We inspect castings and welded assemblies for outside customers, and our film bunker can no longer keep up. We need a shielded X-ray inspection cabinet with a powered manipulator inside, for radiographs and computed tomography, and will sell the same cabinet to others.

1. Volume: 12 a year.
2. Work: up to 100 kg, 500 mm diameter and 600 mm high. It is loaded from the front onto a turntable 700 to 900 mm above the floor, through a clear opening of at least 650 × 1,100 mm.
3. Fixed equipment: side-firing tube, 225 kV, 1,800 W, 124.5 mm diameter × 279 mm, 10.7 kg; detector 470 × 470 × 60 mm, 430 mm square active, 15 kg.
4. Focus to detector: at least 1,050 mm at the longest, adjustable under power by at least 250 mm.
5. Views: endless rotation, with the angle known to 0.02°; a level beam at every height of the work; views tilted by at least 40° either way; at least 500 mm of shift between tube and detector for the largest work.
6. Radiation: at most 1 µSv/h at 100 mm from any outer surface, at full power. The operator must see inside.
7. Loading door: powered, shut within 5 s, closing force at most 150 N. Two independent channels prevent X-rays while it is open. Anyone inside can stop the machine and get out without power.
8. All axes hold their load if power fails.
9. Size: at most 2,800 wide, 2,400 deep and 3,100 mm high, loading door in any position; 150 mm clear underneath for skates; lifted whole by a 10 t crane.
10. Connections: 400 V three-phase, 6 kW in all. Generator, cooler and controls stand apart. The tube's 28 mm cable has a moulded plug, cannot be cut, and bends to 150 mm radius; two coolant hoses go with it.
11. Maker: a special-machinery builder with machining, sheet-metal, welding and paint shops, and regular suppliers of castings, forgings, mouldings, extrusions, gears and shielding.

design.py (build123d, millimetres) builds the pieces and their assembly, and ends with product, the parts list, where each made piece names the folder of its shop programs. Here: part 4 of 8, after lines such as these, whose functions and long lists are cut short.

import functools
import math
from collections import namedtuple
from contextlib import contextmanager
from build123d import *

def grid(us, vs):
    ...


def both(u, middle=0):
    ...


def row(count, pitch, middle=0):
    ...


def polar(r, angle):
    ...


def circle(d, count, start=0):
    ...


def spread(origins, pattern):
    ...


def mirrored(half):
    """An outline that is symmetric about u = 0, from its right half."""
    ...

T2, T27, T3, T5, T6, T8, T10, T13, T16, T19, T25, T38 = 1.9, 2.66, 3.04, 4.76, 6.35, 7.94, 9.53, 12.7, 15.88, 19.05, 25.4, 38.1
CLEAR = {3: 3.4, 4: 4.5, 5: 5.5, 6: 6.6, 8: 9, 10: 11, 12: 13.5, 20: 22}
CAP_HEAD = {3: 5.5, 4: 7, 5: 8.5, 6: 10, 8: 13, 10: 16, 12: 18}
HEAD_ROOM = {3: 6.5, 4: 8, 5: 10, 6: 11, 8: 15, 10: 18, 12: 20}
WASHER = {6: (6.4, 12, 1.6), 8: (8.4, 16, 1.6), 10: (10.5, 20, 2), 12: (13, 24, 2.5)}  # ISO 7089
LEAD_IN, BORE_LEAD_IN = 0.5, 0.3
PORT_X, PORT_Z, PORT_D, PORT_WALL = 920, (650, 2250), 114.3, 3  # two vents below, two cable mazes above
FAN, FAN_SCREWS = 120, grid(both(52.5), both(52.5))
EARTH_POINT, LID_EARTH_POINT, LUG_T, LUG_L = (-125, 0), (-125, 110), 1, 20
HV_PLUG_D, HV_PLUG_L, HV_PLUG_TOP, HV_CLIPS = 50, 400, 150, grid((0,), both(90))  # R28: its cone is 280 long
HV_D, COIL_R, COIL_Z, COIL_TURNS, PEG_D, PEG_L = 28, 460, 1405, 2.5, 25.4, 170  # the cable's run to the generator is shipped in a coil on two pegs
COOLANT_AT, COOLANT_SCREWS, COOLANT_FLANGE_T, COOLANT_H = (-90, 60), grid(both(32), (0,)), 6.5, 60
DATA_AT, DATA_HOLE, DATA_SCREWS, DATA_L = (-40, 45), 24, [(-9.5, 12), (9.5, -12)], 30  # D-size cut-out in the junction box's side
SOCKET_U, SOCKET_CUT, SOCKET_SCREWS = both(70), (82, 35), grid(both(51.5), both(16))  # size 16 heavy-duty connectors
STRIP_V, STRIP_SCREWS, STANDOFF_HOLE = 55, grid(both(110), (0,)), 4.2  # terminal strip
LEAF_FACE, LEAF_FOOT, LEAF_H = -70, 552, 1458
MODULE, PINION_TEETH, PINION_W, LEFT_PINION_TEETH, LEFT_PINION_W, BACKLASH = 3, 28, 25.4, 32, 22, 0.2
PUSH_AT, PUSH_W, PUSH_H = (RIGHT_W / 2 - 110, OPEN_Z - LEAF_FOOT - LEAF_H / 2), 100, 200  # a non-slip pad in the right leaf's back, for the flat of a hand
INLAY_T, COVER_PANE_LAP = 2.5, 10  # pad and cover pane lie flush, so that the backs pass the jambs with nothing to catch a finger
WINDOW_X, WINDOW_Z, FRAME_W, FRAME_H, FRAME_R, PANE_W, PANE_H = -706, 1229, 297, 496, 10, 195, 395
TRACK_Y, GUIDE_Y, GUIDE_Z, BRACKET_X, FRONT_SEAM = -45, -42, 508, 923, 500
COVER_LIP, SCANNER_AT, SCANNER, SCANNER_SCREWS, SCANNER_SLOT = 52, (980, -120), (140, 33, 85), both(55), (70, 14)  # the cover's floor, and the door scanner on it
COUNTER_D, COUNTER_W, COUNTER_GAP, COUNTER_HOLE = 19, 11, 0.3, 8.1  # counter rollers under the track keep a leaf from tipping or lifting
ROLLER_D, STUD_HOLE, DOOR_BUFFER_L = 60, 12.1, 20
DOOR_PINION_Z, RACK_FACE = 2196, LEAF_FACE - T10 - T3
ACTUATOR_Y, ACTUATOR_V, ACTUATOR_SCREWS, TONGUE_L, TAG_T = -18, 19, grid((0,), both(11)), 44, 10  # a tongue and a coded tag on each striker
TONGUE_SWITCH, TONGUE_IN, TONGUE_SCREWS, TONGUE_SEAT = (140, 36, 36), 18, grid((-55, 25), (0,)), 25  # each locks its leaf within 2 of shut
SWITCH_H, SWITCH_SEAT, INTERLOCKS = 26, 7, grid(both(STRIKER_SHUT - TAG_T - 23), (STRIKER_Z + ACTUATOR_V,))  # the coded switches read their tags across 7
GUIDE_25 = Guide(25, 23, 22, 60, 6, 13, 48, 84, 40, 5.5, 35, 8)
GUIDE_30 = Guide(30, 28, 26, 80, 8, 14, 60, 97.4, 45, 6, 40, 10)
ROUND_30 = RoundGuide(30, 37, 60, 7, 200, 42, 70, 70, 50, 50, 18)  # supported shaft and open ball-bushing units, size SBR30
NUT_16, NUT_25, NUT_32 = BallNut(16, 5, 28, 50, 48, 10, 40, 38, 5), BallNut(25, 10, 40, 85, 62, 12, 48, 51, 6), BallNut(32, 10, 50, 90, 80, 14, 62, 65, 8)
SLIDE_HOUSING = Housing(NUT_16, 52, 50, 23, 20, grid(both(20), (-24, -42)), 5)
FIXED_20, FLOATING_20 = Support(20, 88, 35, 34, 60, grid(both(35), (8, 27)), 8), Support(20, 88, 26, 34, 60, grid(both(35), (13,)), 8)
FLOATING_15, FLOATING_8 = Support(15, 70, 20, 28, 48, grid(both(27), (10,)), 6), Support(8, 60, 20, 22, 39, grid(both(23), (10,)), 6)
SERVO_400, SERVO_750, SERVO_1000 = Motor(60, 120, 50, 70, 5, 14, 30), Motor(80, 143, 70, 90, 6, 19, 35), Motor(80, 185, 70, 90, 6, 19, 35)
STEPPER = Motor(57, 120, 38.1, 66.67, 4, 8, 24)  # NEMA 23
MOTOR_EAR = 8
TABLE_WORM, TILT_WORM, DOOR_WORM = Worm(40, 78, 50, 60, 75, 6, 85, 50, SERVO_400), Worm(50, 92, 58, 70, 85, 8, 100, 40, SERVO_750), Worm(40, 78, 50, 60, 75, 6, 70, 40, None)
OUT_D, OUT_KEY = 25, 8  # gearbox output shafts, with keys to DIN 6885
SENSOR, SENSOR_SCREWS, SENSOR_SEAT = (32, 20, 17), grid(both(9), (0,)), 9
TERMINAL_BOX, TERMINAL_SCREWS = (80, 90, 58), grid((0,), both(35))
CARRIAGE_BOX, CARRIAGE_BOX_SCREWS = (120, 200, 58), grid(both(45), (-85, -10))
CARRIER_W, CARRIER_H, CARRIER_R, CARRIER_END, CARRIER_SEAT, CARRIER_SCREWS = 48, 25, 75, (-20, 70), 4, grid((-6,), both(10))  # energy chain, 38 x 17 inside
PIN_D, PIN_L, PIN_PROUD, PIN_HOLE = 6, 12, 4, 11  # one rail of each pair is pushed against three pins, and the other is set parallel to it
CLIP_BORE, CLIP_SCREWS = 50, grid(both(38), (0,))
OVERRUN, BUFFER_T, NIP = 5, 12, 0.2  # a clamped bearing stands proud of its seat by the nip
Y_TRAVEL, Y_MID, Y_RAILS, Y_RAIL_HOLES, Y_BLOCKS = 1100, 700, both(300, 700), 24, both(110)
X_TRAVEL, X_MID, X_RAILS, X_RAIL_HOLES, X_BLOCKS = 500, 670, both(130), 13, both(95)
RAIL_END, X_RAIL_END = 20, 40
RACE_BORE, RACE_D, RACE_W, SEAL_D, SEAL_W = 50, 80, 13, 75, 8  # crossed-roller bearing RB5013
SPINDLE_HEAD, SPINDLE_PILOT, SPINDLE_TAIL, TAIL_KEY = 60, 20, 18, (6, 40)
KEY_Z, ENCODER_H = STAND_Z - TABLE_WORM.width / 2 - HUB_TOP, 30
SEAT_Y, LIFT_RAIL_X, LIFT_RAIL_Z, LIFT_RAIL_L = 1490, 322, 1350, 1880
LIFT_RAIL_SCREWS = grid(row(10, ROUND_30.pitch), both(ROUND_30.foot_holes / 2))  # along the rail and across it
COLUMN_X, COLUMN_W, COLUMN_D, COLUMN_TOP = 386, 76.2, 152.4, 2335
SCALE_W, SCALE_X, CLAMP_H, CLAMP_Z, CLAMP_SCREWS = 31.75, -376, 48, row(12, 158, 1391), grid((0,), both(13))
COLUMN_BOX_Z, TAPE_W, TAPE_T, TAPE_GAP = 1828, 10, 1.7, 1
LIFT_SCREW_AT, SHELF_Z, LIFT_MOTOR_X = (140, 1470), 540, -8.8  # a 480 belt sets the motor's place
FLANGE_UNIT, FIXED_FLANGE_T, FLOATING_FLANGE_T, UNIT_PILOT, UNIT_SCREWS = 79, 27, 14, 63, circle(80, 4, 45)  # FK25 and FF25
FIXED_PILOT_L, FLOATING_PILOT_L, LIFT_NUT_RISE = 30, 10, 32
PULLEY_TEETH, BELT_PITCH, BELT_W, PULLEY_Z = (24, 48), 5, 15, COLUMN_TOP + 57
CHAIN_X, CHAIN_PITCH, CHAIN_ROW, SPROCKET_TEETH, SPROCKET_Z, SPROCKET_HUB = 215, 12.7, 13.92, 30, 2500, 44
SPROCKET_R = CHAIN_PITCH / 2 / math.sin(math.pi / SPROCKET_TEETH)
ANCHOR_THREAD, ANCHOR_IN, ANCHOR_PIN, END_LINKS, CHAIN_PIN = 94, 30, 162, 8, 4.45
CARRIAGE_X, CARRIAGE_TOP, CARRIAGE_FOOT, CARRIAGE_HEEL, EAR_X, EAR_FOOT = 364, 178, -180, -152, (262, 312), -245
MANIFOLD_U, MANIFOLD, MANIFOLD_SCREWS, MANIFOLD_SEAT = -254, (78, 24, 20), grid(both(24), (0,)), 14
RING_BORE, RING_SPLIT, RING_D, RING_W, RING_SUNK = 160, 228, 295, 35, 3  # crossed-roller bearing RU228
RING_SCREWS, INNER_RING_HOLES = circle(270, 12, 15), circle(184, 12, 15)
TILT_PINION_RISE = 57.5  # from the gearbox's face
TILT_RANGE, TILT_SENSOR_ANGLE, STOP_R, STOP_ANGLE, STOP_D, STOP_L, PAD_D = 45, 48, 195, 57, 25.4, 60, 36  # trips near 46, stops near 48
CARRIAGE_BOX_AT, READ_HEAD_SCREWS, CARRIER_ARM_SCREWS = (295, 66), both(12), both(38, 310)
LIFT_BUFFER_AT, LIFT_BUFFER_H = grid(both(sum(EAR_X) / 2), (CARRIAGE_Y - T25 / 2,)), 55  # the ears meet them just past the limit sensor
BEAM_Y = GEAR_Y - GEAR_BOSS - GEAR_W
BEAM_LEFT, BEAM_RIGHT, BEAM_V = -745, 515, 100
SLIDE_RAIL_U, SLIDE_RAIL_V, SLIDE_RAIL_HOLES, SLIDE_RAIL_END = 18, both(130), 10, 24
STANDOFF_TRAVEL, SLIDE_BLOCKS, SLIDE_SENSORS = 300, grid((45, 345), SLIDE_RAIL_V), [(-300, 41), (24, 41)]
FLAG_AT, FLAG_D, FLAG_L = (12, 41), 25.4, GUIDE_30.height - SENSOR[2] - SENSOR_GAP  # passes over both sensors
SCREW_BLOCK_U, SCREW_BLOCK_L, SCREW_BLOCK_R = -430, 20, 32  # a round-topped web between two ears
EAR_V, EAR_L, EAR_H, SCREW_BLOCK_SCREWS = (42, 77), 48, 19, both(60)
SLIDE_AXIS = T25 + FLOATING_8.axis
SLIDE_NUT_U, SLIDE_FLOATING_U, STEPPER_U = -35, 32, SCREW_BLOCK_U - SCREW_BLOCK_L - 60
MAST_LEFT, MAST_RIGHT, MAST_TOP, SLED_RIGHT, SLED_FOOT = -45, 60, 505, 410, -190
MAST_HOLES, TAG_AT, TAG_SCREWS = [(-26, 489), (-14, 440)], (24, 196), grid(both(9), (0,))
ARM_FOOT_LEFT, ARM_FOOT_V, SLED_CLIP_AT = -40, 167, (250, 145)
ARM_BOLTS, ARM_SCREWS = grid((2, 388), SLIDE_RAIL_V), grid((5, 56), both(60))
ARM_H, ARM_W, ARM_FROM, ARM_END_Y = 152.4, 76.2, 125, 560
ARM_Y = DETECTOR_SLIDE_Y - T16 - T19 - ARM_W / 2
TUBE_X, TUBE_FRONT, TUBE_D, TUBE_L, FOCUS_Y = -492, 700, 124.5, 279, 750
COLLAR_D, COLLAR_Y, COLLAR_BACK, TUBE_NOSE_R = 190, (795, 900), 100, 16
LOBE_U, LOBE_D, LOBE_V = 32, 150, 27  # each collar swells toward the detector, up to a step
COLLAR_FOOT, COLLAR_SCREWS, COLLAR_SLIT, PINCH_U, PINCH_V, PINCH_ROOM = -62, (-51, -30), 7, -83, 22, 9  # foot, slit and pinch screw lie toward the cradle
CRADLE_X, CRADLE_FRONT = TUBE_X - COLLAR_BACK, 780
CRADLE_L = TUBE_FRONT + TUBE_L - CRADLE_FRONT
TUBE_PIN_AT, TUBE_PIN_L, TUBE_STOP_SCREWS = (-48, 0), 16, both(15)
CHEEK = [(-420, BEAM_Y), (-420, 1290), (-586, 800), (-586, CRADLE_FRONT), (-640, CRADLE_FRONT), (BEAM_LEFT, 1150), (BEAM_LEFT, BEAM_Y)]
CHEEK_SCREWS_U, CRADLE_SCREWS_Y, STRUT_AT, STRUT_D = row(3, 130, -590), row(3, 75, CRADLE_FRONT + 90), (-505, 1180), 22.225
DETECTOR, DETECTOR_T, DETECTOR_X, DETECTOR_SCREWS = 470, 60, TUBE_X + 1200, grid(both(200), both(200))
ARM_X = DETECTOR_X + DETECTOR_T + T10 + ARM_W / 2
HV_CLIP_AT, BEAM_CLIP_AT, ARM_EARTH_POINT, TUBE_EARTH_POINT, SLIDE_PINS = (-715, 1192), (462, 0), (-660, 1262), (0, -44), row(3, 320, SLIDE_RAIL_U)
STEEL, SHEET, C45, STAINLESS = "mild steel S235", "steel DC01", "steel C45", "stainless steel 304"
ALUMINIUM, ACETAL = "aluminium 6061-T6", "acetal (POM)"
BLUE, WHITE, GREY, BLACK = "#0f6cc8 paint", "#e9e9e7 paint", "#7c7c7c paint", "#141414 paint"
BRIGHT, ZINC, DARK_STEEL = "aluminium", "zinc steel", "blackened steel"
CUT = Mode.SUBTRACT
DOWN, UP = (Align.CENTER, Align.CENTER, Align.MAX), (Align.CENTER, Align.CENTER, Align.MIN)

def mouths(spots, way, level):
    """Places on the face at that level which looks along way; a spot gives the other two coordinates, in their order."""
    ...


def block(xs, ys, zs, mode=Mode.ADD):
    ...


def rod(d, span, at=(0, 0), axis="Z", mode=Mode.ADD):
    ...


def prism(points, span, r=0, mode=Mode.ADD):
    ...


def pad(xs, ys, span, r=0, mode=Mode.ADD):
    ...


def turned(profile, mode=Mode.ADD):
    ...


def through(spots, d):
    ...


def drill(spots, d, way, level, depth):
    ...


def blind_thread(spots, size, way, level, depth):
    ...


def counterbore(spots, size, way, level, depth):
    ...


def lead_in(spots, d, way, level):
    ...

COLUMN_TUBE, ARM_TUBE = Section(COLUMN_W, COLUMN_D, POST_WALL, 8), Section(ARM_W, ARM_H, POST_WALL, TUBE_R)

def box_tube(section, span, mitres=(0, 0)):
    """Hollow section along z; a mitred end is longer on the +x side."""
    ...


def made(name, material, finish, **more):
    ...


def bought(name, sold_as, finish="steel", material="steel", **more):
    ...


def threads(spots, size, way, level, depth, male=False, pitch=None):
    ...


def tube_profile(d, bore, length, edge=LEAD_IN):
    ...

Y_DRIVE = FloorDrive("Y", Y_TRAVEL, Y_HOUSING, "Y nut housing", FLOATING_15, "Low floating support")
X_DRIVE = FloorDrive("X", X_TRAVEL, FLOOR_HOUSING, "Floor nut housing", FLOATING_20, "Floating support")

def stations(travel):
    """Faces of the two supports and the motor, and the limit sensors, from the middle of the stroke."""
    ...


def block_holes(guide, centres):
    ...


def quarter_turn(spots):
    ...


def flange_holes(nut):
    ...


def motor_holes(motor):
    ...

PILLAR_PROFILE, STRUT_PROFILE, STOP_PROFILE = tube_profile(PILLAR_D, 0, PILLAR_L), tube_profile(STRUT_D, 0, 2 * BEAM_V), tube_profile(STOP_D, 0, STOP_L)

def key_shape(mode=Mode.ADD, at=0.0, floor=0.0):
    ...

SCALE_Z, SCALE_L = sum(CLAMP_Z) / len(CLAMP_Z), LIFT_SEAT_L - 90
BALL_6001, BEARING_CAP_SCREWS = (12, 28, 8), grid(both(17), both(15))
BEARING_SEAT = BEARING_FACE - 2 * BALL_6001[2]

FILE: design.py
@made("Screw block", ALUMINIUM, BLUE)
def make_screw_block():
    with BuildPart() as part:
        foot = (-SLIDE_AXIS, EAR_H - SLIDE_AXIS)
        block(both(EAR_V[1]), foot, (0, SCREW_BLOCK_L))
        block(both(SCREW_BLOCK_R), (foot[1], 0), (0, SCREW_BLOCK_L))
        fillet([part.edges().filter_by(Axis.Z).sort_by_distance((u, foot[1], SCREW_BLOCK_L / 2))[0] for u in both(SCREW_BLOCK_R)], EAR_V[0] - SCREW_BLOCK_R)
        rod(2 * SCREW_BLOCK_R, (0, SCREW_BLOCK_L))
        for side in both(1):
            block([side * v for v in EAR_V], foot, (0, EAR_L))
        through([(0, 0)], 24)
        drill([(0, 0)], BALL_6001[1], "+Z", SCREW_BLOCK_L, SCREW_BLOCK_L - BEARING_SEAT)  # seat of two 6001 bearings
        lead_in([(0, 0)], BALL_6001[1], "+Z", SCREW_BLOCK_L)
        blind_thread(BEARING_CAP_SCREWS, 4, "+Z", SCREW_BLOCK_L, 11)
        drill(grid(SCREW_BLOCK_SCREWS, (EAR_L / 2,)), CLEAR[8], "+Y", foot[1], EAR_H)
    return part.part


@made("Bearing cap", STEEL, ZINC)
def make_bearing_cap():
    with BuildPart() as part:
        pad(both(24), both(22), (0, T3), 3)
        through([(0, 0)], 24)
        through(BEARING_CAP_SCREWS, CLEAR[4])
    return part.part


SLIDE_BLOCK_SCREWS = block_holes(GUIDE_30, SLIDE_BLOCKS)
SLIDE_NUT_SCREWS = [(SLIDE_NUT_U - s, v) for v, s in SLIDE_HOUSING.holes]
SLED_SEAT = 7


@made("Detector sled", ALUMINIUM, "#0a8cf0 paint")
def make_detector_sled():
    with BuildPart() as part:
        prism([(MAST_LEFT, SLED_FOOT), (SLED_RIGHT, SLED_FOOT), (SLED_RIGHT, ARM_FOOT_V + 8), (MAST_RIGHT, ARM_FOOT_V + 8), (MAST_RIGHT, MAST_TOP), (MAST_LEFT, MAST_TOP)], (0, T16))
        fillet(part.edges().filter_by(Axis.Z).sort_by_distance((MAST_RIGHT, ARM_FOOT_V, 0))[0], 12)
        through(SLIDE_BLOCK_SCREWS, CLEAR[8])
        counterbore(SLIDE_BLOCK_SCREWS, 8, "+Z", T16, T16 - SLED_SEAT)
        through(SLIDE_NUT_SCREWS, CLEAR[5])
        counterbore(SLIDE_NUT_SCREWS, 5, "+Z", T16, T16 - SLED_SEAT)
        through([FLAG_AT], CLEAR[6])
        counterbore([FLAG_AT], 6, "+Z", T16, T16 - SLED_SEAT)
        through(ARM_BOLTS, 12)
        through(ARM_SCREWS, 10)
        through(MAST_HOLES, CLEAR[10])
        through(spread([TAG_AT], TAG_SCREWS), 4)
    return part.part


@made("Mast cleat", ALUMINIUM, WHITE)
def make_mast_cleat():
    with BuildPart() as part:
        pad(both(18), both(15), (0, T6), 2)
        through(TAG_SCREWS, CLEAR[4])
    return part.part


ARM_SEAT = 6


@made("Arm foot", ALUMINIUM, "#f4f4f4 paint")
def make_arm_foot():
    with BuildPart() as part:
        pad((ARM_FOOT_LEFT, SLED_RIGHT), both(ARM_FOOT_V), (0, T19), 6)
        for spots, size, d in ((ARM_BOLTS, 12, 40), (ARM_SCREWS, 10, 28)):
            through(spots, CLEAR[size])
            drill(spots, d, "+Z", T19, T19 - ARM_SEAT)
        through(spread([SLED_CLIP_AT], CLIP_SCREWS), 6)
    return part.part


@made("Arm tube", ALUMINIUM, "#f4f4f4 paint")
def make_arm_tube():
    with BuildPart() as part:
        box_tube(ARM_TUBE, (0, ARM_X - ARM_FROM), (0, 1))
    return part.part


@made("Arm elbow tube", ALUMINIUM, "#f4f4f4 paint")
def make_arm_elbow_tube():
    with BuildPart() as part:
        box_tube(ARM_TUBE, (0, ARM_Y - ARM_END_Y), (1, 0))
    return part.part


@made("Detector frame", ALUMINIUM, "#f4f4f4 paint")
def make_detector_frame():
    with BuildPart() as part:
        pad(both(DETECTOR / 2 - 10), both(DETECTOR / 2 - 10), (0, T10), 12)
        for v in both(145):
            pad(both(165), both(45, v), (0, T10), 15, CUT)
        through(DETECTOR_SCREWS, CLEAR[6])
    return part.part


def from_tube(spots):
    return [(x - TUBE_X, y - BEAM_Y) for x, y in spots]


CHEEK_SCREWS = grid(CHEEK_SCREWS_U, (BEAM_Y - T38 / 2,)) + grid((CRADLE_X - T19 / 2,), CRADLE_SCREWS_Y) + [STRUT_AT]
HV_CLIP_SCREWS = spread([HV_CLIP_AT], quarter_turn(CLIP_SCREWS))


@made("Tube arm cheek", ALUMINIUM, BLUE)
def make_tube_arm_cheek():
    with BuildPart() as part:
        prism(from_tube(CHEEK), (0, T13), 4)
        through(from_tube(CHEEK_SCREWS), CLEAR[8])
        through(from_tube(HV_CLIP_SCREWS + [ARM_EARTH_POINT]), 6)
        through(from_tube([(TUBE_X + PINCH_U, COLLAR_Y[1] + T25 / 2)]), 14)  # for the key of the rear pinch screw
    return part.part


@made("Arm strut", ALUMINIUM, BRIGHT)
def make_arm_strut():
    with BuildPart() as part:
        turned(STRUT_PROFILE)
        blind_thread([(0, 0)], 8, "+Z", 2 * BEAM_V, 20)
        blind_thread([(0, 0)], 8, "-Z", 0, 20)
    return part.part


CRADLE_HOLES = grid([y + T25 / 2 - CRADLE_FRONT for y in COLLAR_Y], COLLAR_SCREWS)


@made("Cradle", ALUMINIUM, BLUE)
def make_cradle():
    with BuildPart() as part:
        block((0, CRADLE_L), both(BEAM_V), (0, T19))
        through(CRADLE_HOLES, CLEAR[8])
        for way, level in zip(("-Y", "+Y"), both(BEAM_V)):
            blind_thread([(y - CRADLE_FRONT, T19 / 2) for y in CRADLE_SCREWS_Y], 8, way, level, 20)
        blind_thread(grid(TUBE_STOP_SCREWS, (T19 / 2,)), 6, "+X", CRADLE_L, 14)
    return part.part


TUBE_STOP_HOLES = grid((-COLLAR_BACK - T19 / 2,), TUBE_STOP_SCREWS)


@made("Tube stop", STEEL, ZINC)
def make_tube_stop():  # the tube is drawn out forward to grease its plug; this shoulder and its pin give it back its focus and its aim
    with BuildPart() as part:
        pad((-COLLAR_BACK - T19, TUBE_PIN_AT[0] + 10), both(25), (0, T10), 4)
        through(TUBE_STOP_HOLES, CLEAR[6])
        through([TUBE_PIN_AT], PIN_D)
    return part.part


@made("Tube collar", ALUMINIUM, "#e2e2e4 paint")
def make_tube_collar():  # a slit clamp; one screw across the slit draws it shut
    with BuildPart() as part:
        r, jaw = COLLAR_D / 2, COLLAR_SLIT / 2
        with BuildSketch() as outline:
            with Locations((LOBE_U, 0)):
                Circle(LOBE_D / 2)
            with Locations((0, LOBE_V)):
                Rectangle(2 * COLLAR_D, COLLAR_D, align=(Align.CENTER, Align.MIN), mode=CUT)
            Circle(r)
            with Locations((-COLLAR_BACK, COLLAR_FOOT)):
                Rectangle(COLLAR_BACK, -COLLAR_FOOT, align=Align.MIN)
            with Locations((PINCH_U + PINCH_ROOM, PINCH_V)):
                Rectangle(r, r, align=(Align.MAX, Align.MIN), mode=CUT)
            for at, blend in (((r, LOBE_V), 4), ((r + LOBE_V, LOBE_V), 6), (polar(r, -45), 60), ((-r / 2, COLLAR_FOOT), 10), ((PINCH_U + PINCH_ROOM, PINCH_V), 3.5)):
                fillet(outline.vertices().sort_by_distance(at)[0], blend)
        extrude(outline.sketch, T25)
        through([(0, 0)], TUBE_D + 0.1)
        block((-COLLAR_BACK, 0), both(jaw), (0, T25), CUT)
        drill([(PINCH_U, T25 / 2)], CLEAR[6], "+Y", PINCH_V, PINCH_V)
        blind_thread([(PINCH_U, T25 / 2)], 6, "+Y", -jaw, 16)
        blind_thread(grid(COLLAR_SCREWS, (T25 / 2,)), 8, "-X", -COLLAR_BACK, 18)
    return part.part


PORT_FACE, PORT_W, PORT_SCREWS, FILTER_T = 48, 54, circle(43, 4), 0.91  # filter and collimator lie sunk in the tube's side
APERTURE, COLLIMATOR_T = 27, 6  # lights the detector's 430 square from 900 away


@made("Beam filter", "copper", "copper")
def make_beam_filter():
    with BuildPart() as part:
        rod(PORT_W, (0, FILTER_T))
        through(PORT_SCREWS, CLEAR[3])
    return part.part


# ==== Bought units, drawn simply to their catalogue sizes. One that moves is a fixed and a moving piece of one name

def stock_piece(name, sold_as, shape, finish="steel", material="steel", **more):
    """Lists a bought piece whose features shape() draws."""
    @bought(name, sold_as, finish, material, **more)
    def make():
        with BuildPart() as part:
            shape()
        return part.part


def rail_section(g, length, play=0.0, mode=Mode.ADD):
    w, waist, h = g.rail_w / 2 + play, g.rail_w / 2 - 3 + play, g.rail_h + play
    with BuildSketch(Plane.YZ) as section:
        Polygon(*mirrored([(w, 0), (w, 0.3 * g.rail_h + play), (waist, 0.42 * g.rail_h + play), (waist, 0.6 * g.rail_h - play), (w, 0.72 * g.rail_h - play), (w, h - 1), (w - 1, h)]), align=None)
    extrude(section.sketch, length / 2, both=True, mode=mode)


def rail_holes(g, count):
    return grid(row(count, g.pitch), (0,))


def rail(g, count, end):
    rail_section(g, (count - 1) * g.pitch + 2 * end)
    through(rail_holes(g, count), CLEAR[g.screw])
    drill(rail_holes(g, count), HEAD_ROOM[g.screw] - (g.screw > 6), "+Z", g.rail_h, g.rail_h - g.seat)


def guide_block(g):
    block(both(0.36 * g.block_l), both(g.block_w / 2), (g.gap, g.height))
    block(both(g.block_l / 2), both(g.block_w / 2 - 1), (g.gap, g.height - 1))  # end caps with wipers
    rail_section(g, g.block_l, 0.04, CUT)
    drill(block_holes(g, [(0, 0)]), g.screw, "+Z", g.height, g.thread)


for size, rails in ((GUIDE_25, (("Y rail", Y_RAIL_HOLES, RAIL_END), ("X rail", X_RAIL_HOLES, X_RAIL_END))),
                    (GUIDE_30, (("Stand-off rail", SLIDE_RAIL_HOLES, SLIDE_RAIL_END),))):
    sold = f"profile rail linear guide HGH{size.size}CA, size {size.size}"
    for label, count, end in rails:
        stock_piece(label, sold, functools.partial(rail, size, count, end))
    stock_piece(f"Guide block {size.size}", sold, functools.partial(guide_block, size), threads=threads(block_holes(size, [(0, 0)]), size.screw, "+Z", size.height, size.thread))


def supported_shaft(g):
    """It runs along x, with its foot on z = 0."""
    with BuildSketch(Plane.YZ) as section:
        Polygon(*mirrored([(g.foot_w / 2, 0), (g.foot_w / 2, g.foot_t), (0.4 * g.d, g.foot_t), (g.d / 6, g.axis - 0.55 * g.d), (g.d / 6, g.axis)]), align=None)
        with Locations((0, g.axis)):
            Circle(g.d / 2)
    extrude(section.sketch, LIFT_RAIL_L / 2, both=True)
    through(LIFT_RAIL_SCREWS, CLEAR[6])


def bushing_unit(g):
    block(both(g.block / 2), both(g.block / 2), (g.height - g.depth, g.height))
    rod(g.d + 0.06, both(g.block / 2), (0, g.axis), "X", CUT)
    block(both(g.block / 2), both(g.d / 4), (0, g.axis), CUT)
    drill(block_holes(g, [(0, 0)]), 8, "+Z", g.height, g.thread)


sold = "round rail linear guide size 30: hardened shaft on a continuous support, with open self-aligning ball-bushing units of 5.6 kN"
stock_piece("Lift rail", sold, lambda: supported_shaft(ROUND_30), grams=13900)
stock_piece("Bushing unit", sold, lambda: bushing_unit(ROUND_30), BRIGHT, "aluminium", grams=630, threads=threads(block_holes(ROUND_30, [(0, 0)]), 8, "+Z", ROUND_30.height, ROUND_30.thread))


def ball_nut(nut):
    rod(nut.body, (nut.flange_t - nut.length, 0))
    rod(nut.flange, (0, nut.flange_t))
    block(both(nut.flange), both(nut.flats / 2), both(nut.length), Mode.INTERSECT)
    through([(0, 0)], nut.d + 0.1)
    through(flange_holes(nut) + circle(nut.pcd, 2), CLEAR[nut.screw])


def stepped_shaft(start, steps):
    """A shaft from start through (diameter, end) steps, with chamfered ends."""
    corners, z = [], start
    for d, end in steps:
        corners, z = corners + [(d / 2, z), (d / 2, end)], end
    (r0, z0), (r1, z1) = corners[0], corners[-1]
    turned([(0, z0), (r0 - LEAD_IN, z0), (r0, z0 + LEAD_IN), *corners[1:-1], (r1, z1 - LEAD_IN), (r1 - LEAD_IN, z1), (0, z1)])


def ball_screw(axis, nut, start, steps, lock_nut):
    sold = f"ball screw {nut.d} x {nut.lead} with flanged nut, {steps[-1][1] - start:.0f} long, ends machined"
    size, pitch, top, depth = lock_nut
    stock_piece(f"{axis} ball screw", sold, functools.partial(stepped_shaft, start, steps), threads=threads([(0, 0)], size, "+Z", top, depth, True, pitch))
    stock_piece(f"{axis} ball nut", sold, functools.partial(ball_nut, nut))


for label, travel, _, _, support, _ in (Y_DRIVE, X_DRIVE):
    ends = stations(travel)
    ball_screw(label, NUT_25, ends.floating - support.length, [(support.journal, ends.floating), (25, ends.fixed), (20, ends.fixed + 53), (17, ends.fixed + 81)], (20, 1, ends.fixed + 53, 16))
LIFT_FLOATING, LIFT_FIXED = SHELF_Z + T16 + FLOATING_FLANGE_T + FLOATING_PILOT_L - COLUMN_TOP, -FIXED_FLANGE_T
ball_screw("Lift", NUT_32, LIFT_FLOATING - FLOATING_FLANGE_T - FLOATING_PILOT_L, [(25, LIFT_FLOATING), (32, LIFT_FIXED), (25, 46), (20, 69)], (25, 1.5, 46, 17))
SLIDE_FLOATING = SCREW_BLOCK_U - SLIDE_FLOATING_U
ball_screw("Stand-off", NUT_16, SLIDE_FLOATING - FLOATING_8.length, [(8, SLIDE_FLOATING), (16, BEARING_SEAT), (12, SCREW_BLOCK_L + 8), (10, SCREW_BLOCK_L + 25)], (12, 1, SCREW_BLOCK_L + 8, 10))


def race(journal, span, play, mode=Mode.ADD, past=0):
    """The turning part of a screw support: a sleeve with its rows of balls."""
    rod(1.3 * journal + 2 * play, (span[0], span[1] + past), mode=mode)
    rod(2.2 * journal + 2 * play, (span[0] + 3 - play, span[1] - 3 + play), mode=mode)


def support_sleeve(journal, span, past):
    race(journal, span, 0, past=past)
    through([(0, 0)], journal)


def support_seat(s):
    return s.height - s.axis - s.screw - 1


def support_block(s):
    block(both(s.width / 2), (-s.axis, s.height - s.axis), (0, s.length))
    race(s.journal, (0, s.length), 0.04, CUT)
    drill(s.holes, CLEAR[s.screw], "+Y", s.height - s.axis, s.height)
    counterbore(s.holes, s.screw, "+Y", s.height - s.axis, s.screw + 1)


def flange_unit(t, pilot):
    """Its flange lies under z = 0 and its pilot above."""
    pad(both(FLANGE_UNIT / 2), both(FLANGE_UNIT / 2), (-t, 0), 8)
    rod(UNIT_PILOT, (0, pilot))
    race(25, (-t, pilot), 0.04, CUT)
    through(UNIT_SCREWS, CLEAR[8])


for label, sold, support, past in (("Fixed support", "BK20 screw support, paired angular-contact bearings 7204", FIXED_20, 5),
                                   ("Floating support", "BF20 screw support, ball bearing 6004", FLOATING_20, 0),
                                   ("Low floating support", "BF15 screw support, ball bearing 6002", FLOATING_15, 0),
                                   ("Small floating support", "BF10 screw support, ball bearing 608", FLOATING_8, 0)):
    stock_piece(label, sold, functools.partial(support_block, support), DARK_STEEL)
    stock_piece(f"{label} bearing", sold, functools.partial(support_sleeve, support.journal, (0, support.length), past))
for label, sold, t, pilot, past in (("Lift fixed support", "FK25 screw support, paired angular-contact bearings 7205", FIXED_FLANGE_T, FIXED_PILOT_L, LIFT_NUT_RISE - FIXED_PILOT_L),
                                    ("Lift floating support", "FF25 screw support, ball bearing 6205", FLOATING_FLANGE_T, FLOATING_PILOT_L, 0)):
    stock_piece(label, sold, functools.partial(flange_unit, t, pilot), DARK_STEEL)
    stock_piece(f"{label} bearing", sold, functools.partial(support_sleeve, 25, (-t, pilot), past))


def ring(bore, d, span):
    rod(d, span)
    through([(0, 0)], bore)


def lock_nut(size, d, t):
    turned([(size / 2, 0), (size / 2 + 2.3, 0), (d / 2, 2), (d / 2, t), (size / 2, t)])
    with PolarLocations(d / 2, 4):
        Box(5, 5, t, align=UP, mode=CUT)


for size, pitch, d, t in ((12, 1, 22, 7), (20, 1, 32, 11), (25, 1.5, 38, 13), (50, 1.5, 70, 11)):
    stock_piece(f"Lock nut M{size}", f"self-locking bearing nut M{size} x {pitch}", functools.partial(lock_nut, size, d, t), DARK_STEEL, threads=threads([(0, 0)], size, "+Z", t, t, pitch=pitch))
# It stops the loaded saddle from full speed, against the motor's peak thrust, in half its thickness
stock_piece("Floor buffer ring", f"polyurethane buffer ring 28 x 40 x {BUFFER_T}, 90 Shore A", functools.partial(ring, 28, 40, (0, BUFFER_T)), "black rubber", "polyurethane rubber")
stock_piece("Slide buffer sleeve", "polyurethane hollow spring 18 x 29 x 28, 90 Shore A", functools.partial(ring, 18, 29, (0, 28)), "#8a8c8e plastic", "polyurethane rubber")
stock_piece("Lift buffer ring", f"polyurethane buffer ring 35 x 50 x {2 * BUFFER_T}, 90 Shore A", functools.partial(ring, 35, 50, (0, 2 * BUFFER_T)), "black rubber", "polyurethane rubber")
for label, bore, d, t in (("Slide buffer ring", 18, 34, BUFFER_T), ("Stop pad", STOP_D, PAD_D, 40)):
    stock_piece(label, f"rubber buffer ring {bore} x {d} x {t}", functools.partial(ring, bore, d, (0, t)), "black rubber", "rubber")


def stud_buffer(d, h, size):
    rod(d, (0, h))
    rod(size, (-12, 0))


for label, kind, material, d, h, size in (("Lift buffer", "90 Shore A polyurethane", "polyurethane rubber", 40, LIFT_BUFFER_H, 8), ("Door buffer", "rubber", "rubber", 25, DOOR_BUFFER_L, 6)):
    stock_piece(label, f"{kind} buffer {d} x {h} with steel stud M{size}", functools.partial(stud_buffer, d, h, size), "black rubber", material, threads=threads([(0, 0)], size, "+Z", 0, 12, True))


def coupling(d, length, bores):
    rod(d, (0, length))
    turned([(d / 2 - 1, length / 2 - 6), (d, length / 2 - 6), (d, length / 2 + 6), (d / 2 - 1, length / 2 + 6)], CUT)  # the spider
    drill([(0, 0)], bores[0], "-Z", 0, length / 2 - 1)
    drill([(0, 0)], bores[1], "+Z", length, length / 2 - 1)


stock_piece("Servo coupling", "jaw coupling 40 x 55 with clamp hubs, bores 17 and 14", lambda: coupling(40, 55, (17, 14)), BRIGHT, "aluminium")
stock_piece("Stepper coupling", "jaw coupling 40 x 38 with clamp hubs, bores 10 and 8", lambda: coupling(40, 38, (10, 8)), BLACK, "aluminium")


def rotor(m, play=0.0, mode=Mode.ADD):
    rod(m.shaft + 2 * play, (-20, m.reach), mode=mode)
    rod(0.55 * m.flange + 2 * play, (-0.7 * m.length - play, play - 14), mode=mode)


def plug_at(m):
    """Where a motor's cable leaves its plug, toward -z."""
    return (0, m.flange / 2 + 9, -58)


def motor_case(m):
    pad(both(m.flange / 2), both(m.flange / 2), (-MOTOR_EAR, 0), 4)
    rod(m.pilot, (0, 3))
    cut_back = (m.pcd / 2 - CAP_HEAD[m.screw] / 2 - 1.5) * math.sqrt(2) - m.flange / 2
    for span, less in (((25 - m.length, 0), 0), ((-m.length, 0), 2)):  # stator, then brake and encoder under their cap
        a, b = m.flange / 2 - less, cut_back - less / 2
        prism(mirrored([(b, -a), (a, -b), (a, b), (b, a)]), span)
    block(both(10), (0, m.flange / 2 + 18), (plug_at(m)[2], -28))
    rotor(m, 0.04, CUT)
    through(motor_holes(m), CLEAR[m.screw])

for label, m, sold, grams in (("Servo 400", SERVO_400, "AC servo motor 400 W, 1.27 N m, 3000 rpm, 230 V 2.8 A, with absolute encoder and brake 1.3 N m", (1250, 450)),
                              ("Tilt servo", SERVO_750, "AC servo motor 750 W, 2.39 N m, 3000 rpm, 230 V 4.4 A, with absolute encoder and brake 3.2 N m", (2500, 900)),
                              ("Lift servo", SERVO_1000, "AC servo motor 1000 W, 3.18 N m, 3000 rpm, 230 V 6 A, with absolute encoder and brake 4 N m", (3200, 1200)),
                              ("Stepper", STEPPER, "closed-loop stepper motor NEMA 23, 2 N m, 48 V 4 A, with encoder and brake 1.5 N m", (1200, 350))):
    stock_piece(label, sold, functools.partial(motor_case, m), BLACK, grams=grams[0])
    stock_piece(f"{label} rotor", sold, functools.partial(rotor, m), grams=grams[1])


def worm_shaft(w, play=0.0, mode=Mode.ADD):
    at = (w.centres, -w.width / 2)
    rod(18 + 2 * play, (-32 - play, w.flange - 30), at, "X", mode)
    rod(w.motor.shaft + 12 + 2 * play, (w.flange - 42 - play, w.flange - 4 + play), at, "X", mode)


def worm(w):
    worm_shaft(w)
    rod(w.motor.shaft, (w.flange - w.motor.reach - 1, w.flange), (w.centres, -w.width / 2), "X", CUT)


def worm_wheel(w, play=0.0, mode=Mode.ADD):
    rod(32 + 2 * play, (-w.width, 3), mode=mode)
    rod(2 * (w.centres - 9.5 + 10 * play), both(10 + play, -w.width / 2), mode=mode)


def worm_face_holes(w):
    return circle(w.pcd, 4, 45)


def worm_motor_holes(w):
    return spread([(w.centres, -w.width / 2)], motor_holes(w.motor))


def worm_case(w):
    """Its mounting face is z = 0 and its motor lies toward +x."""
    at = (w.centres, -w.width / 2)
    pad(both(w.half), both(w.half), (-w.width, 0), 14)
    rod(w.pilot, (0, 3))
    rod(1.2 * w.half, (-w.half, w.flange), at, "X")
    if w.motor:
        block((w.flange - 14, w.flange), both(w.motor.flange / 2, at[0]), both(w.motor.flange / 2, at[1]))
        drill([at], w.motor.pilot + 0.04, "+X", w.flange, 3.5)
        drill([at], w.motor.shaft + 2, "+X", w.flange, 6)
        drill(worm_motor_holes(w), w.motor.screw, "+X", w.flange, 14)
        worm_shaft(w, 0.06, CUT)
    worm_wheel(w, 0.06, CUT)
    drill(worm_face_holes(w), w.screw, "+Z", 0, 18)
    drill(worm_face_holes(w), w.screw, "-Z", -w.width, 18)


def worm_threads(w):
    both_faces = threads(worm_face_holes(w), w.screw, "+Z", 0, 18) + threads(worm_face_holes(w), w.screw, "-Z", -w.width, 18)
    return both_faces + (threads(worm_motor_holes(w), w.motor.screw, "+X", w.flange, 14) if w.motor else [])


def pinion_shaft(w, rise, seat):
    worm_wheel(w)
    stepped_shaft(0, [(32, rise), (OUT_D - 0.02, rise + seat - 0.5)])
    block((0, OUT_D / 2 + 3), both(OUT_KEY / 2 - 0.02), (rise + 1, rise + seat - 3))
    drill([(0, 0)], 8, "+Z", rise + seat - 0.5, 20)


def hollow_shaft(w):
    worm_wheel(w)
    through([(0, 0)], SPINDLE_TAIL + 0.04)
    block((0, SPINDLE_TAIL / 2 + 2.8), both(TAIL_KEY[0] / 2 + 0.02), (-w.width, 3), CUT)


def door_gearmotor():
    w, at = DOOR_WORM, (DOOR_WORM.centres, -DOOR_WORM.width / 2)
    worm_case(w)
    rod(58, (3, 50))  # the tooth clutch
    drill([(0, 0)], 32.12, "+Z", 50, 47)
    rod(110, (w.flange, 240), at, "X")  # IEC frame 56
    rod(118, (240, 300), at, "X")
    block((120, 190), both(28, at[0]), (0, 42))


sold = "worm gearbox size 040, 50:1, hollow shaft 18, clamp hub for a 400 W servo"
stock_piece("Table gearbox", sold, lambda: worm_case(TABLE_WORM), "#8a8c8e paint", "aluminium", grams=1900, threads=worm_threads(TABLE_WORM))
stock_piece("Table worm", sold, lambda: worm(TABLE_WORM))
stock_piece("Table worm wheel", sold, lambda: hollow_shaft(TABLE_WORM))
sold = "low-backlash worm gearbox size 050, 40:1, keyed shaft 25, clamp hub for a 750 W servo"
stock_piece("Tilt gearbox", sold, lambda: worm_case(TILT_WORM), "#8a8c8e paint", "aluminium", grams=2900, threads=worm_threads(TILT_WORM))
stock_piece("Tilt worm", sold, lambda: worm(TILT_WORM))
stock_piece("Tilt worm wheel", sold, lambda: pinion_shaft(TILT_WORM, TILT_PINION_RISE, PINION_W), threads=threads([(0, 0)], 8, "+Z", TILT_PINION_RISE + PINION_W - 0.5, 20))
# 0.09 kW gives 16 N m at 35 rpm; rolling both leaves and starting them in 1 s takes 4.3. The clutch keeps the force on either leaf under 150 N
sold = ("three-phase induction worm gear motor 0.09 kW, frame 56, 40:1, 35 rpm, 400 V 0.4 A, with slip clutch set to 5 N m, "
        "tooth clutch 24 V that frees the shaft without power, and output encoder")
stock_piece("Door gear motor", sold, door_gearmotor, "#8a8c8e paint", "aluminium", grams=6200, threads=worm_threads(DOOR_WORM))
stock_piece("Door motor shaft", sold, lambda: pinion_shaft(DOOR_WORM, -RACK_FACE, PINION_W + LEFT_PINION_W),
            threads=threads([(0, 0)], 8, "+Z", PINION_W + LEFT_PINION_W - RACK_FACE - 0.5, 20))


def bearing_ring(bore, split_d, d, width, outer, holes=(), size=0):
    r, v = split_d / 2 + (0.03 if outer else -0.03), min(width / 4, (d - split_d) / 5)
    edge = d / 2 if outer else bore / 2
    turned([(edge, 0), (r, 0), (r, width / 2 - v), (r + v, width / 2), (r, width / 2 + v), (r, width), (edge, width)])
    if holes:
        through(holes, size)


sold = "crossed-roller bearing RU228, 160 x 295 x 35, sealed, with tapped rings"
stock_piece("Tilt bearing outer ring", sold, lambda: bearing_ring(RING_BORE, RING_SPLIT, RING_D, RING_W, True, RING_SCREWS, 10), threads=threads(RING_SCREWS, 10, "+Z", RING_W, RING_W))
stock_piece("Tilt bearing inner ring", sold, lambda: bearing_ring(RING_BORE, RING_SPLIT, RING_D, RING_W, False, INNER_RING_HOLES, 10), threads=threads(INNER_RING_HOLES, 10, "+Z", RING_W, RING_W))
sold = "crossed-roller bearing RB5013, 50 x 80 x 13"
stock_piece("Table bearing outer ring", sold, lambda: bearing_ring(RACE_BORE, 65, RACE_D, RACE_W, True))
stock_piece("Table bearing inner ring", sold, lambda: bearing_ring(RACE_BORE, 65, RACE_D, RACE_W, False))
stock_piece("Screw bearing outer ring", "BEARING 6001", lambda: turned(tube_profile(BALL_6001[1], 17.6, BALL_6001[2], 0.3)))
stock_piece("Screw bearing inner ring", "BEARING 6001", lambda: ring(BALL_6001[0], 17.1, (0, BALL_6001[2])))
stock_piece("Lip seal", "radial lip seal 60 x 75 x 8, NBR", lambda: turned([(SEAL_D / 2, 0), (SEAL_D / 2, SEAL_W), (32, SEAL_W), (SPINDLE_HEAD / 2 - 0.1, 3), (32, 2), (33, 5), (35.5, 5), (35.5, 0)]), "black rubber", "rubber NBR")
stock_piece("Spindle key", "parallel key DIN 6885 A 6 x 6 x 40", key_shape)


def encoder_rotor(play=0.0, mode=Mode.ADD):
    rod(24 + 2 * play, (1 - play, ENCODER_H), mode=mode)
    rod(44 + 2 * play, both(3 + play, ENCODER_H / 2), mode=mode)


def encoder_case():
    rod(58, (0, ENCODER_H))
    pad(both(46), both(9), (0, 2), 4)
    encoder_rotor(0.05, CUT)
    drill([(0, 0)], 34, "-Z", 0, 1)
    through(grid(both(TABLE_WORM.pcd / 2), (0,)), CLEAR[6])


sold = "hollow-shaft encoder 58, 18 bore with clamp ring, 20 bit with index, 5 V"
stock_piece("Table encoder", sold, encoder_case, BLACK, "aluminium")
stock_piece("Table encoder disc", sold, lambda: (encoder_rotor(), through([(0, 0)], SPINDLE_TAIL)))


def pulley_r(teeth):
    return teeth * BELT_PITCH / 2 / math.pi


def pulley(teeth, bore):
    rod(2 * pulley_r(teeth), both(BELT_W / 2 + 1))
    drill(circle(2 * pulley_r(teeth), teeth), 3, "+Z", BELT_W, 2 * BELT_W)
    for side in both(1):
        rod(2 * pulley_r(teeth) + 6, (side * (BELT_W / 2 + 1), side * (BELT_W / 2 + 3)))
    through([(0, 0)], bore)


def belt():
    small, large = (pulley_r(n) + 0.02 for n in PULLEY_TEETH)
    span = LIFT_MOTOR_X - LIFT_SCREW_AT[0]
    angle = 90 + math.degrees(math.asin((large - small) / -span))
    for grown, mode in ((2.5, Mode.ADD), (0, CUT)):
        (a, b), (c, d) = polar(large + grown, angle), polar(small + grown, angle)
        with BuildSketch() as loop:
            with BuildLine():
                ThreePointArc((a, -b), (large + grown, 0), (a, b))
                Line((a, b), (span + c, d))
                ThreePointArc((span + c, d), (span - small - grown, 0), (span + c, -d))
                Line((span + c, -d), (a, -b))
            make_face()
        extrude(loop.sketch, BELT_W / 2, both=True, mode=mode)


stock_piece("Motor pulley", "pulley HTD 5M, 24 teeth, with clamp bush 19", lambda: pulley(PULLEY_TEETH[0], SERVO_1000.shaft))
stock_piece("Screw pulley", "pulley HTD 5M, 48 teeth, with clamp bush 20", lambda: pulley(PULLEY_TEETH[1], 20))
stock_piece("Lift belt", "toothed belt HTD 480-5M-15", belt, "black rubber", "rubber")


def sprocket_hub(play=0.0, mode=Mode.ADD):
    rod(30 + 2 * play, both(SPROCKET_HUB / 2), mode=mode)
    rod(46 + 2 * play, both(10 + play), mode=mode)


def sprocket():
    rod(2 * SPROCKET_R - 14, both(14))
    step = 360 / SPROCKET_TEETH
    teeth = [polar(SPROCKET_R + dr, step * (k + da)) for k in range(SPROCKET_TEETH) for dr, da in ((-4.3, -0.2), (-4.3, 0.2), (4, 0.44), (4, 0.56))]
    for z in both(CHAIN_ROW / 2):
        prism(teeth, both(3.4, z))
    sprocket_hub(0.04, CUT)


def end_links(first, outer_first):
    """From a pin at that height upward."""
    pins = [first + k * CHAIN_PITCH for k in range(END_LINKS + 1)]
    rod(CHAIN_PIN, both(CHAIN_ROW + 1.5), (0, first), "X")
    with Locations(*mouths(grid((0,), pins[outer_first:]), "+X", 0)):
        Cylinder(3.5, 2 * CHAIN_ROW + 3)
    outer, inner = row(3, CHAIN_ROW), (*both(CHAIN_ROW - 2.4), *both(2.4))
    with Locations(*[(x, 0, z + CHAIN_PITCH / 2) for k, z in enumerate(pins[:-1], outer_first) for x in (outer if k % 2 else inner)]):
        Box(1.8, 11.8, CHAIN_PITCH + 10)


def chain_end():
    rod(12, (0, ANCHOR_THREAD))
    rod(18, (ANCHOR_THREAD, ANCHOR_THREAD + 4))
    block(both(5), both(6), (ANCHOR_THREAD, ANCHOR_PIN + 4))
    end_links(ANCHOR_PIN, False)


sold = "duplex idler sprocket 08B-2, 30 teeth, on a double-row ball bearing, bore 20"
stock_piece("Chain sprocket", sold, sprocket)
stock_piece("Sprocket hub", sold, lambda: (sprocket_hub(), through([(0, 0)], 20.1)))
stock_piece("Chain end", "duplex roller chain 08B-2: end links on an anchor bolt M12", chain_end, threads=threads([(0, 0)], 12, "+Z", ANCHOR_THREAD, ANCHOR_THREAD, True))
stock_piece("Chain links", "duplex roller chain 08B-2: end links with a connecting link", lambda: end_links(0, True))
ROLLER_AXIS = LEAF_FACE - TRACK_Y


def roller_race(play=0.0, mode=Mode.ADD):
    rod(22 + 2 * play, (ROLLER_AXIS - 13, 0), mode=mode)
    rod(36 + 2 * play, both(8 + play, ROLLER_AXIS), mode=mode)


def roller_wheel():
    groove = T13 / 2 + 0.3
    half = [(ROLLER_D / 2, groove), (ROLLER_D / 2 + 5, groove), (ROLLER_D / 2 + 5, 12), (0, 12)]
    turned([(r, ROLLER_AXIS + z) for r, z in half + [(r, -z) for r, z in reversed(half)]])
    roller_race(0.04, CUT)


sold = "flanged track roller 60 on a double-row ball bearing, stud M12"
stock_piece("Door roller", sold, roller_wheel)
stock_piece("Door roller stud", sold, lambda: (roller_race(), rod(12, (0, T10 + 13))), threads=threads([(0, 0)], 12, "+Z", T10 + 13, 15, True))


def counter_race(play=0.0, mode=Mode.ADD):
    rod(10 + 2 * play, both(COUNTER_W / 2, ROLLER_AXIS), mode=mode)
    rod(14 + 2 * play, both(3 + play, ROLLER_AXIS), mode=mode)


def counter_stud():
    counter_race()
    rod(16, (ROLLER_AXIS + COUNTER_W / 2 + 0.3, 0))
    rod(8, (ROLLER_AXIS, T10 + 9))


sold = "counter roller 19 on a needle bearing, with distance hub and eccentric stud M8"
stock_piece("Counter roller", sold, lambda: (rod(COUNTER_D, both(COUNTER_W / 2, ROLLER_AXIS)), counter_race(0.04, CUT)))
stock_piece("Counter roller stud", sold, counter_stud, threads=threads([(0, 0)], 8, "+Z", T10 + 9, 11, True))
TERMINAL_SEAT, CLIP_T, ACTUATOR_SEAT = 4, 2, 4


def sensor(h, seat):
    pad(both(SENSOR[0] / 2), both(SENSOR[1] / 2), (0, h), 1.5)
    through(SENSOR_SCREWS, CLEAR[3])
    counterbore(SENSOR_SCREWS, 3, "+Z", h, h - seat)


def terminal_box(size, holes):
    pad(both(size[0] / 2), both(size[1] / 2), (0, size[2]), 3)
    through(holes, CLEAR[5])
    drill(holes, 11, "+Z", size[2], size[2] - TERMINAL_SEAT)
    drill(grid(both(size[0] / 2 - 14), both(size[1] / 2 - 14)), 9, "+Z", size[2], 5)  # the lid's sunk screws


def tongue_switch():
    """The tongue comes in from +x."""
    length, w, h = TONGUE_SWITCH
    pad(both(length / 2), both(w / 2), (0, h), 2)
    block((length / 2 - TONGUE_IN - 8, length / 2), both(4), both(9, -ACTUATOR_Y), CUT)
    through(TONGUE_SCREWS, CLEAR[4])
    counterbore(TONGUE_SCREWS, 4, "+Z", h, h - TONGUE_SEAT)


def actuator(t):
    pad(both(11), both(17), (0, t), 2)
    through(ACTUATOR_SCREWS, CLEAR[4])
    if t > ACTUATOR_SEAT:
        counterbore(ACTUATOR_SCREWS, 4, "+Z", t, t - ACTUATOR_SEAT)


def door_scanner():
    """It stands on z = 0 and looks down through its window."""
    pad(both(SCANNER[0] / 2), both(SCANNER[1] / 2), (0, SCANNER[2]), 4)
    pad(both(SCANNER_SLOT[0] / 2 - 1), both(SCANNER_SLOT[1] / 2 - 1), (-T2, 0), 2)
    drill(grid(SCANNER_SCREWS, (0,)), 4, "-Z", 0, 10)


def carrier_end():
    """The mounting link lies on z = 0, and two more links run toward +x."""
    block(CARRIER_END, both(CARRIER_W / 2), (0, CARRIER_H))
    block(CARRIER_END, both(CARRIER_W / 2 - 5), (CARRIER_SEAT, CARRIER_H - CARRIER_SEAT), CUT)
    block((CARRIER_END[0], 25), both(CARRIER_W / 2 - 5), (CARRIER_SEAT, CARRIER_H), CUT)
    block((38, 55), both(CARRIER_W / 2 - 5), (0, CARRIER_H), CUT)
    through(CARRIER_SCREWS, CLEAR[5])


def cable_clip():
    block(both(48), both(10), (0, CLIP_T))
    for grown, mode in ((CLIP_T, Mode.ADD), (0, CUT)):
        rod(CLIP_BORE + 2 * grown, both(10), (0, CLIP_BORE / 2 + CLIP_T), "Y", mode)
        block(both(CLIP_BORE / 2 + grown), both(10), (0, CLIP_BORE / 2 + CLIP_T), mode)
    through(CLIP_SCREWS, CLEAR[6])


def grease_manifold():
    """It stands on z = 0, with its nipple toward -y and its outlets toward +y."""
    length, w, h = MANIFOLD
    block(both(length / 2), both(w / 2), (0, h))
    with Locations(*mouths(grid(both(length / 2), (h,)), "+Y", 0)):
        Box(12, 12, w, rotation=(0, 0, 45), mode=CUT)
    rod(6.5, (-w / 2 - 8, 0), (0, h / 2), "Y")
    through(MANIFOLD_SCREWS, CLEAR[5])
    counterbore(MANIFOLD_SCREWS, 5, "+Z", h, h - MANIFOLD_SEAT)


def read_head():
    """Its foot bears on z = 0, on the carriage's edge; x runs to the rear."""
    reach = -SCALE_X + SCALE_W / 2 + TAPE_T + TAPE_GAP - CARRIAGE_X
    block((-T25 / 2, T25 / 2), both(20), (0, reach + 18))
    block((0, ROUND_30.height + T25 / 2 - 1), both(20), (reach, reach + 18))
    through(grid((0,), READ_HEAD_SCREWS), CLEAR[4])
    counterbore(grid((0,), READ_HEAD_SCREWS), 4, "+Z", reach + 18, reach + 8)


stock_piece("Limit sensor", "inductive proximity sensor 24 V 10 mA, PNP, normally closed, 5 mm range on all metals, face on top or side", lambda: sensor(SENSOR[2], SENSOR_SEAT), "#e8e8e8 plastic", "PBT-GF30")
stock_piece("Interlock switch", "RFID-coded safety switch 24 V 30 mA, two pulsed outputs and a signal output, 12 mm range, PL e", lambda: sensor(SWITCH_H, SWITCH_SEAT), "#e6c21a plastic", "PBT-GF30")
stock_piece("Switch tag", "coded tag for an RFID safety switch", lambda: actuator(TAG_T), "#e6c21a plastic", "PBT-GF30")
stock_piece("Tongue switch", "tongue-operated safety switch with guard lock, locked by its solenoid 24 V 6 W, holding 1400 N, two lock contacts and a positive-opening door contact, 250 V 3 A",
            tongue_switch, "#c0281e plastic", "PA6-GF30", grams=300)
stock_piece("Switch tongue", "straight tongue for a safety switch", lambda: (actuator(ACTUATOR_SEAT), block(both(7), both(1.5), (0, TONGUE_L))), "stainless steel")
stock_piece("Door scanner", "laser curtain for power-operated doors, 24 V 2 W, PL d, field 90 degrees by 4 m", door_scanner, "black plastic", "PC", grams=320, threads=threads(grid(SCANNER_SCREWS, (0,)), 4, "-Z", 0, 10))
stock_piece("Push pad", f"self-adhesive non-slip rubber pad {PUSH_W} x {PUSH_H} x {INLAY_T}", lambda: block(both(PUSH_W / 2), both(PUSH_H / 2), (0, INLAY_T)), "#2e8b3d plastic", "rubber EPDM")
stock_piece("Cover pane", f"clear polycarbonate pane {INLAY_T} thick, cut to size", lambda: block(both(PANE_W / 2 + COVER_PANE_LAP), both(PANE_H / 2 + COVER_PANE_LAP), (0, INLAY_T)), "clear", "PC")
stock_piece("Tie base", "self-adhesive cable tie base 20 x 20 with its tie", lambda: (pad(both(10), both(10), (0, 2), 2), block(both(3), both(6), (2, 6))), "black plastic", "PA6")
stock_piece("Carrier end", "energy chain 38 x 17, bend radius 75: mounting link with strain relief, and end links", carrier_end, "black plastic", "PA6-GF30")
stock_piece("Terminal box", "die-cast terminal box 80 x 90 x 58 with screened glands and terminals, 400 V 10 A", lambda: terminal_box(TERMINAL_BOX, TERMINAL_SCREWS), "#dededb paint", "aluminium", grams=480)
stock_piece("Carriage box", "die-cast terminal box 120 x 200 x 58 with ten screened glands and 28 two-level terminals, power and signals parted, 400 V 10 A",
            lambda: terminal_box(CARRIAGE_BOX, CARRIAGE_BOX_SCREWS), "#dededb paint", "aluminium", grams=1500)
stock_piece("Scale tape", "self-adhesive magnetic scale tape 10 x 1.7 with cover strip, poles at 5", lambda: block((-TAPE_T, 0), both(TAPE_W / 2), both(SCALE_L / 2)), "stainless steel")
stock_piece("Cable clip", "cable saddle clip 50, with a foam insert that grips the cables", cable_clip, ZINC)
stock_piece("Read head", "magnetic linear encoder read head, 5 V, 5 um, for a gap of 0.1 to 2", read_head, BRIGHT, "aluminium")
stock_piece("Grease manifold", "progressive grease distributor with a nipple and four outlets for tube 4", grease_manifold, "#8a8c8e paint", "aluminium")
TUBE_PLUG, HOSE_AT = 60, grid(both(26), (-34,))


def x_ray_tube():
    r = TUBE_D / 2
    with BuildSketch(Plane.XZ) as half:
        Polygon((0, 0), (r, 0), (r, TUBE_L), (25, TUBE_L), (25, TUBE_L + TUBE_PLUG), (0, TUBE_L + TUBE_PLUG), align=None)
        fillet(half.vertices().group_by(Axis.Y)[0].sort_by(Axis.X)[-1], TUBE_NOSE_R)
    revolve(half.sketch, Axis.Z)
    focus = FOCUS_Y - TUBE_FRONT
    drill([(0, focus)], PORT_W + 1, "+X", r + 1, r + 1 - PORT_FACE)
    drill([(0, focus)], 34, "+X", PORT_FACE, 4)
    drill(spread([(0, focus)], PORT_SCREWS), 3, "+X", PORT_FACE, 8)
    drill([TUBE_EARTH_POINT], 6, "+Z", TUBE_L, 14)
    drill([TUBE_PIN_AT], PIN_D + 0.03, "+Z", TUBE_L, 8)
    for x, y in HOSE_AT:
        rod(14, (TUBE_L, TUBE_L + 25), (x, -y))


def collimator():
    rod(PORT_W, (0, COLLIMATOR_T))
    block(both(APERTURE / 2), both(APERTURE / 2), (0, COLLIMATOR_T), CUT)
    through(PORT_SCREWS, CLEAR[3])


def detector():
    pad(both(DETECTOR / 2), both(DETECTOR / 2), (0, DETECTOR_T), 8)
    block(both(215), both(215), (0, 1), CUT)  # carbon window over the 430 x 430 active area
    drill(DETECTOR_SCREWS, 6, "+Z", DETECTOR_T, 14)


stock_piece("X-ray tube", "sealed X-ray tube 225 kV 1800 W, liquid-cooled, with R24 plug and a locating hole in its rear face", x_ray_tube, "#e4e4e4 paint", grams=10700,
            threads=threads(spread([(0, FOCUS_Y - TUBE_FRONT)], PORT_SCREWS), 3, "+X", PORT_FACE, 8) + threads([TUBE_EARTH_POINT], 6, "+Z", TUBE_L, 14))
stock_piece("Collimator", "lead collimator plate for the tube's port", collimator, "#d8d8d8 paint", "lead", grams=105)
stock_piece("Flat panel detector", "flat-panel X-ray detector 430 x 430, 24 V 20 W, gigabit Ethernet", detector, "#e4e4e4 paint", "aluminium", grams=15000,
            threads=threads(DETECTOR_SCREWS, 6, "+Z", DETECTOR_T, 14))


def fan():
    pad(both(FAN / 2), both(FAN / 2), (0, FAN_T), 6)
    through([(0, 0)], FAN - 6)
    rod(42, (0, FAN_T))
    with PolarLocations(FAN / 4, 7):
        Box(FAN / 2 - 4, 18, 2, align=UP)
    through(FAN_SCREWS, CLEAR[4])


def vent_filter():
    pad(both(FAN / 2), both(FAN / 2), (0, FILTER_H), 6)
    with Locations(*grid((0,), row(9, 10))):
        Box(84, 6, FILTER_H, align=UP, mode=CUT)
    through(FAN_SCREWS, CLEAR[4])


def hv_connector():
    """The cable enters on z = 0; the cone lies in a protective sleeve."""
    turned([(0, 0), (17, 0), (HV_PLUG_D / 2, -25), (HV_PLUG_D / 2, 8 - HV_PLUG_L), (HV_PLUG_D / 2 - 8, -HV_PLUG_L), (0, -HV_PLUG_L)])


def coolant_block():
    pad(both(24), both(COOLANT_H / 2), (0, 36), 3)
    pad(both(40), both(12), (0, COOLANT_FLANGE_T), 3)
    for u in both(12):
        rod(20, (-COOLANT_H / 2 - 25, 0), (u, 22), "Y")
    through(COOLANT_SCREWS, CLEAR[5])


def data_socket():
    pad(both(13), both(15.5), (0, 2), 3)
    rod(DATA_HOLE - 0.4, (-DATA_L, 0))
    block(both(6), both(5), (-14, 2), CUT)
    through(DATA_SCREWS, CLEAR[3])


HV_LANES = ((HV_D, 0), (10, -24), (10, 24), (5, -40))  # diameter and place in the left port of the high-voltage cable, both hoses and the earth lead


def port_clamp():
    grommet(PORT_D - 2 * PORT_WALL, 3, 20)
    rod(PORT_D - 3 * PORT_WALL - 2, (-20, 2))
    for d, u in HV_LANES:
        through([(u, 0)], d)


def shear_nut():
    turned([(4, 0), (9, 0), (9, 1), (6, 7), (4, 7)])


def earth_lug():
    rod(12, (0, LUG_T))
    block((0, LUG_L), both(3), (0, LUG_T))
    block((LUG_L / 2, LUG_L), both(3), (0, 6))
    through([(0, 0)], WASHER[6][0])


def socket():
    block(both(57), both(22), (0, 4))
    pad(both(46), both(21), (0, 29), 5)
    block(both(39), both(16), (-24, 0))
    block(both(38), both(15), (12, 29), CUT)
    through(SOCKET_SCREWS, CLEAR[4])


def din_rail():
    block(both(120), both(13.5), (0, 7.5))
    block(both(120), both(17.5), (6.5, 7.5))
    block(both(120), both(12.5), (1, 7.5), CUT)
    through(STRIP_SCREWS, CLEAR[3])
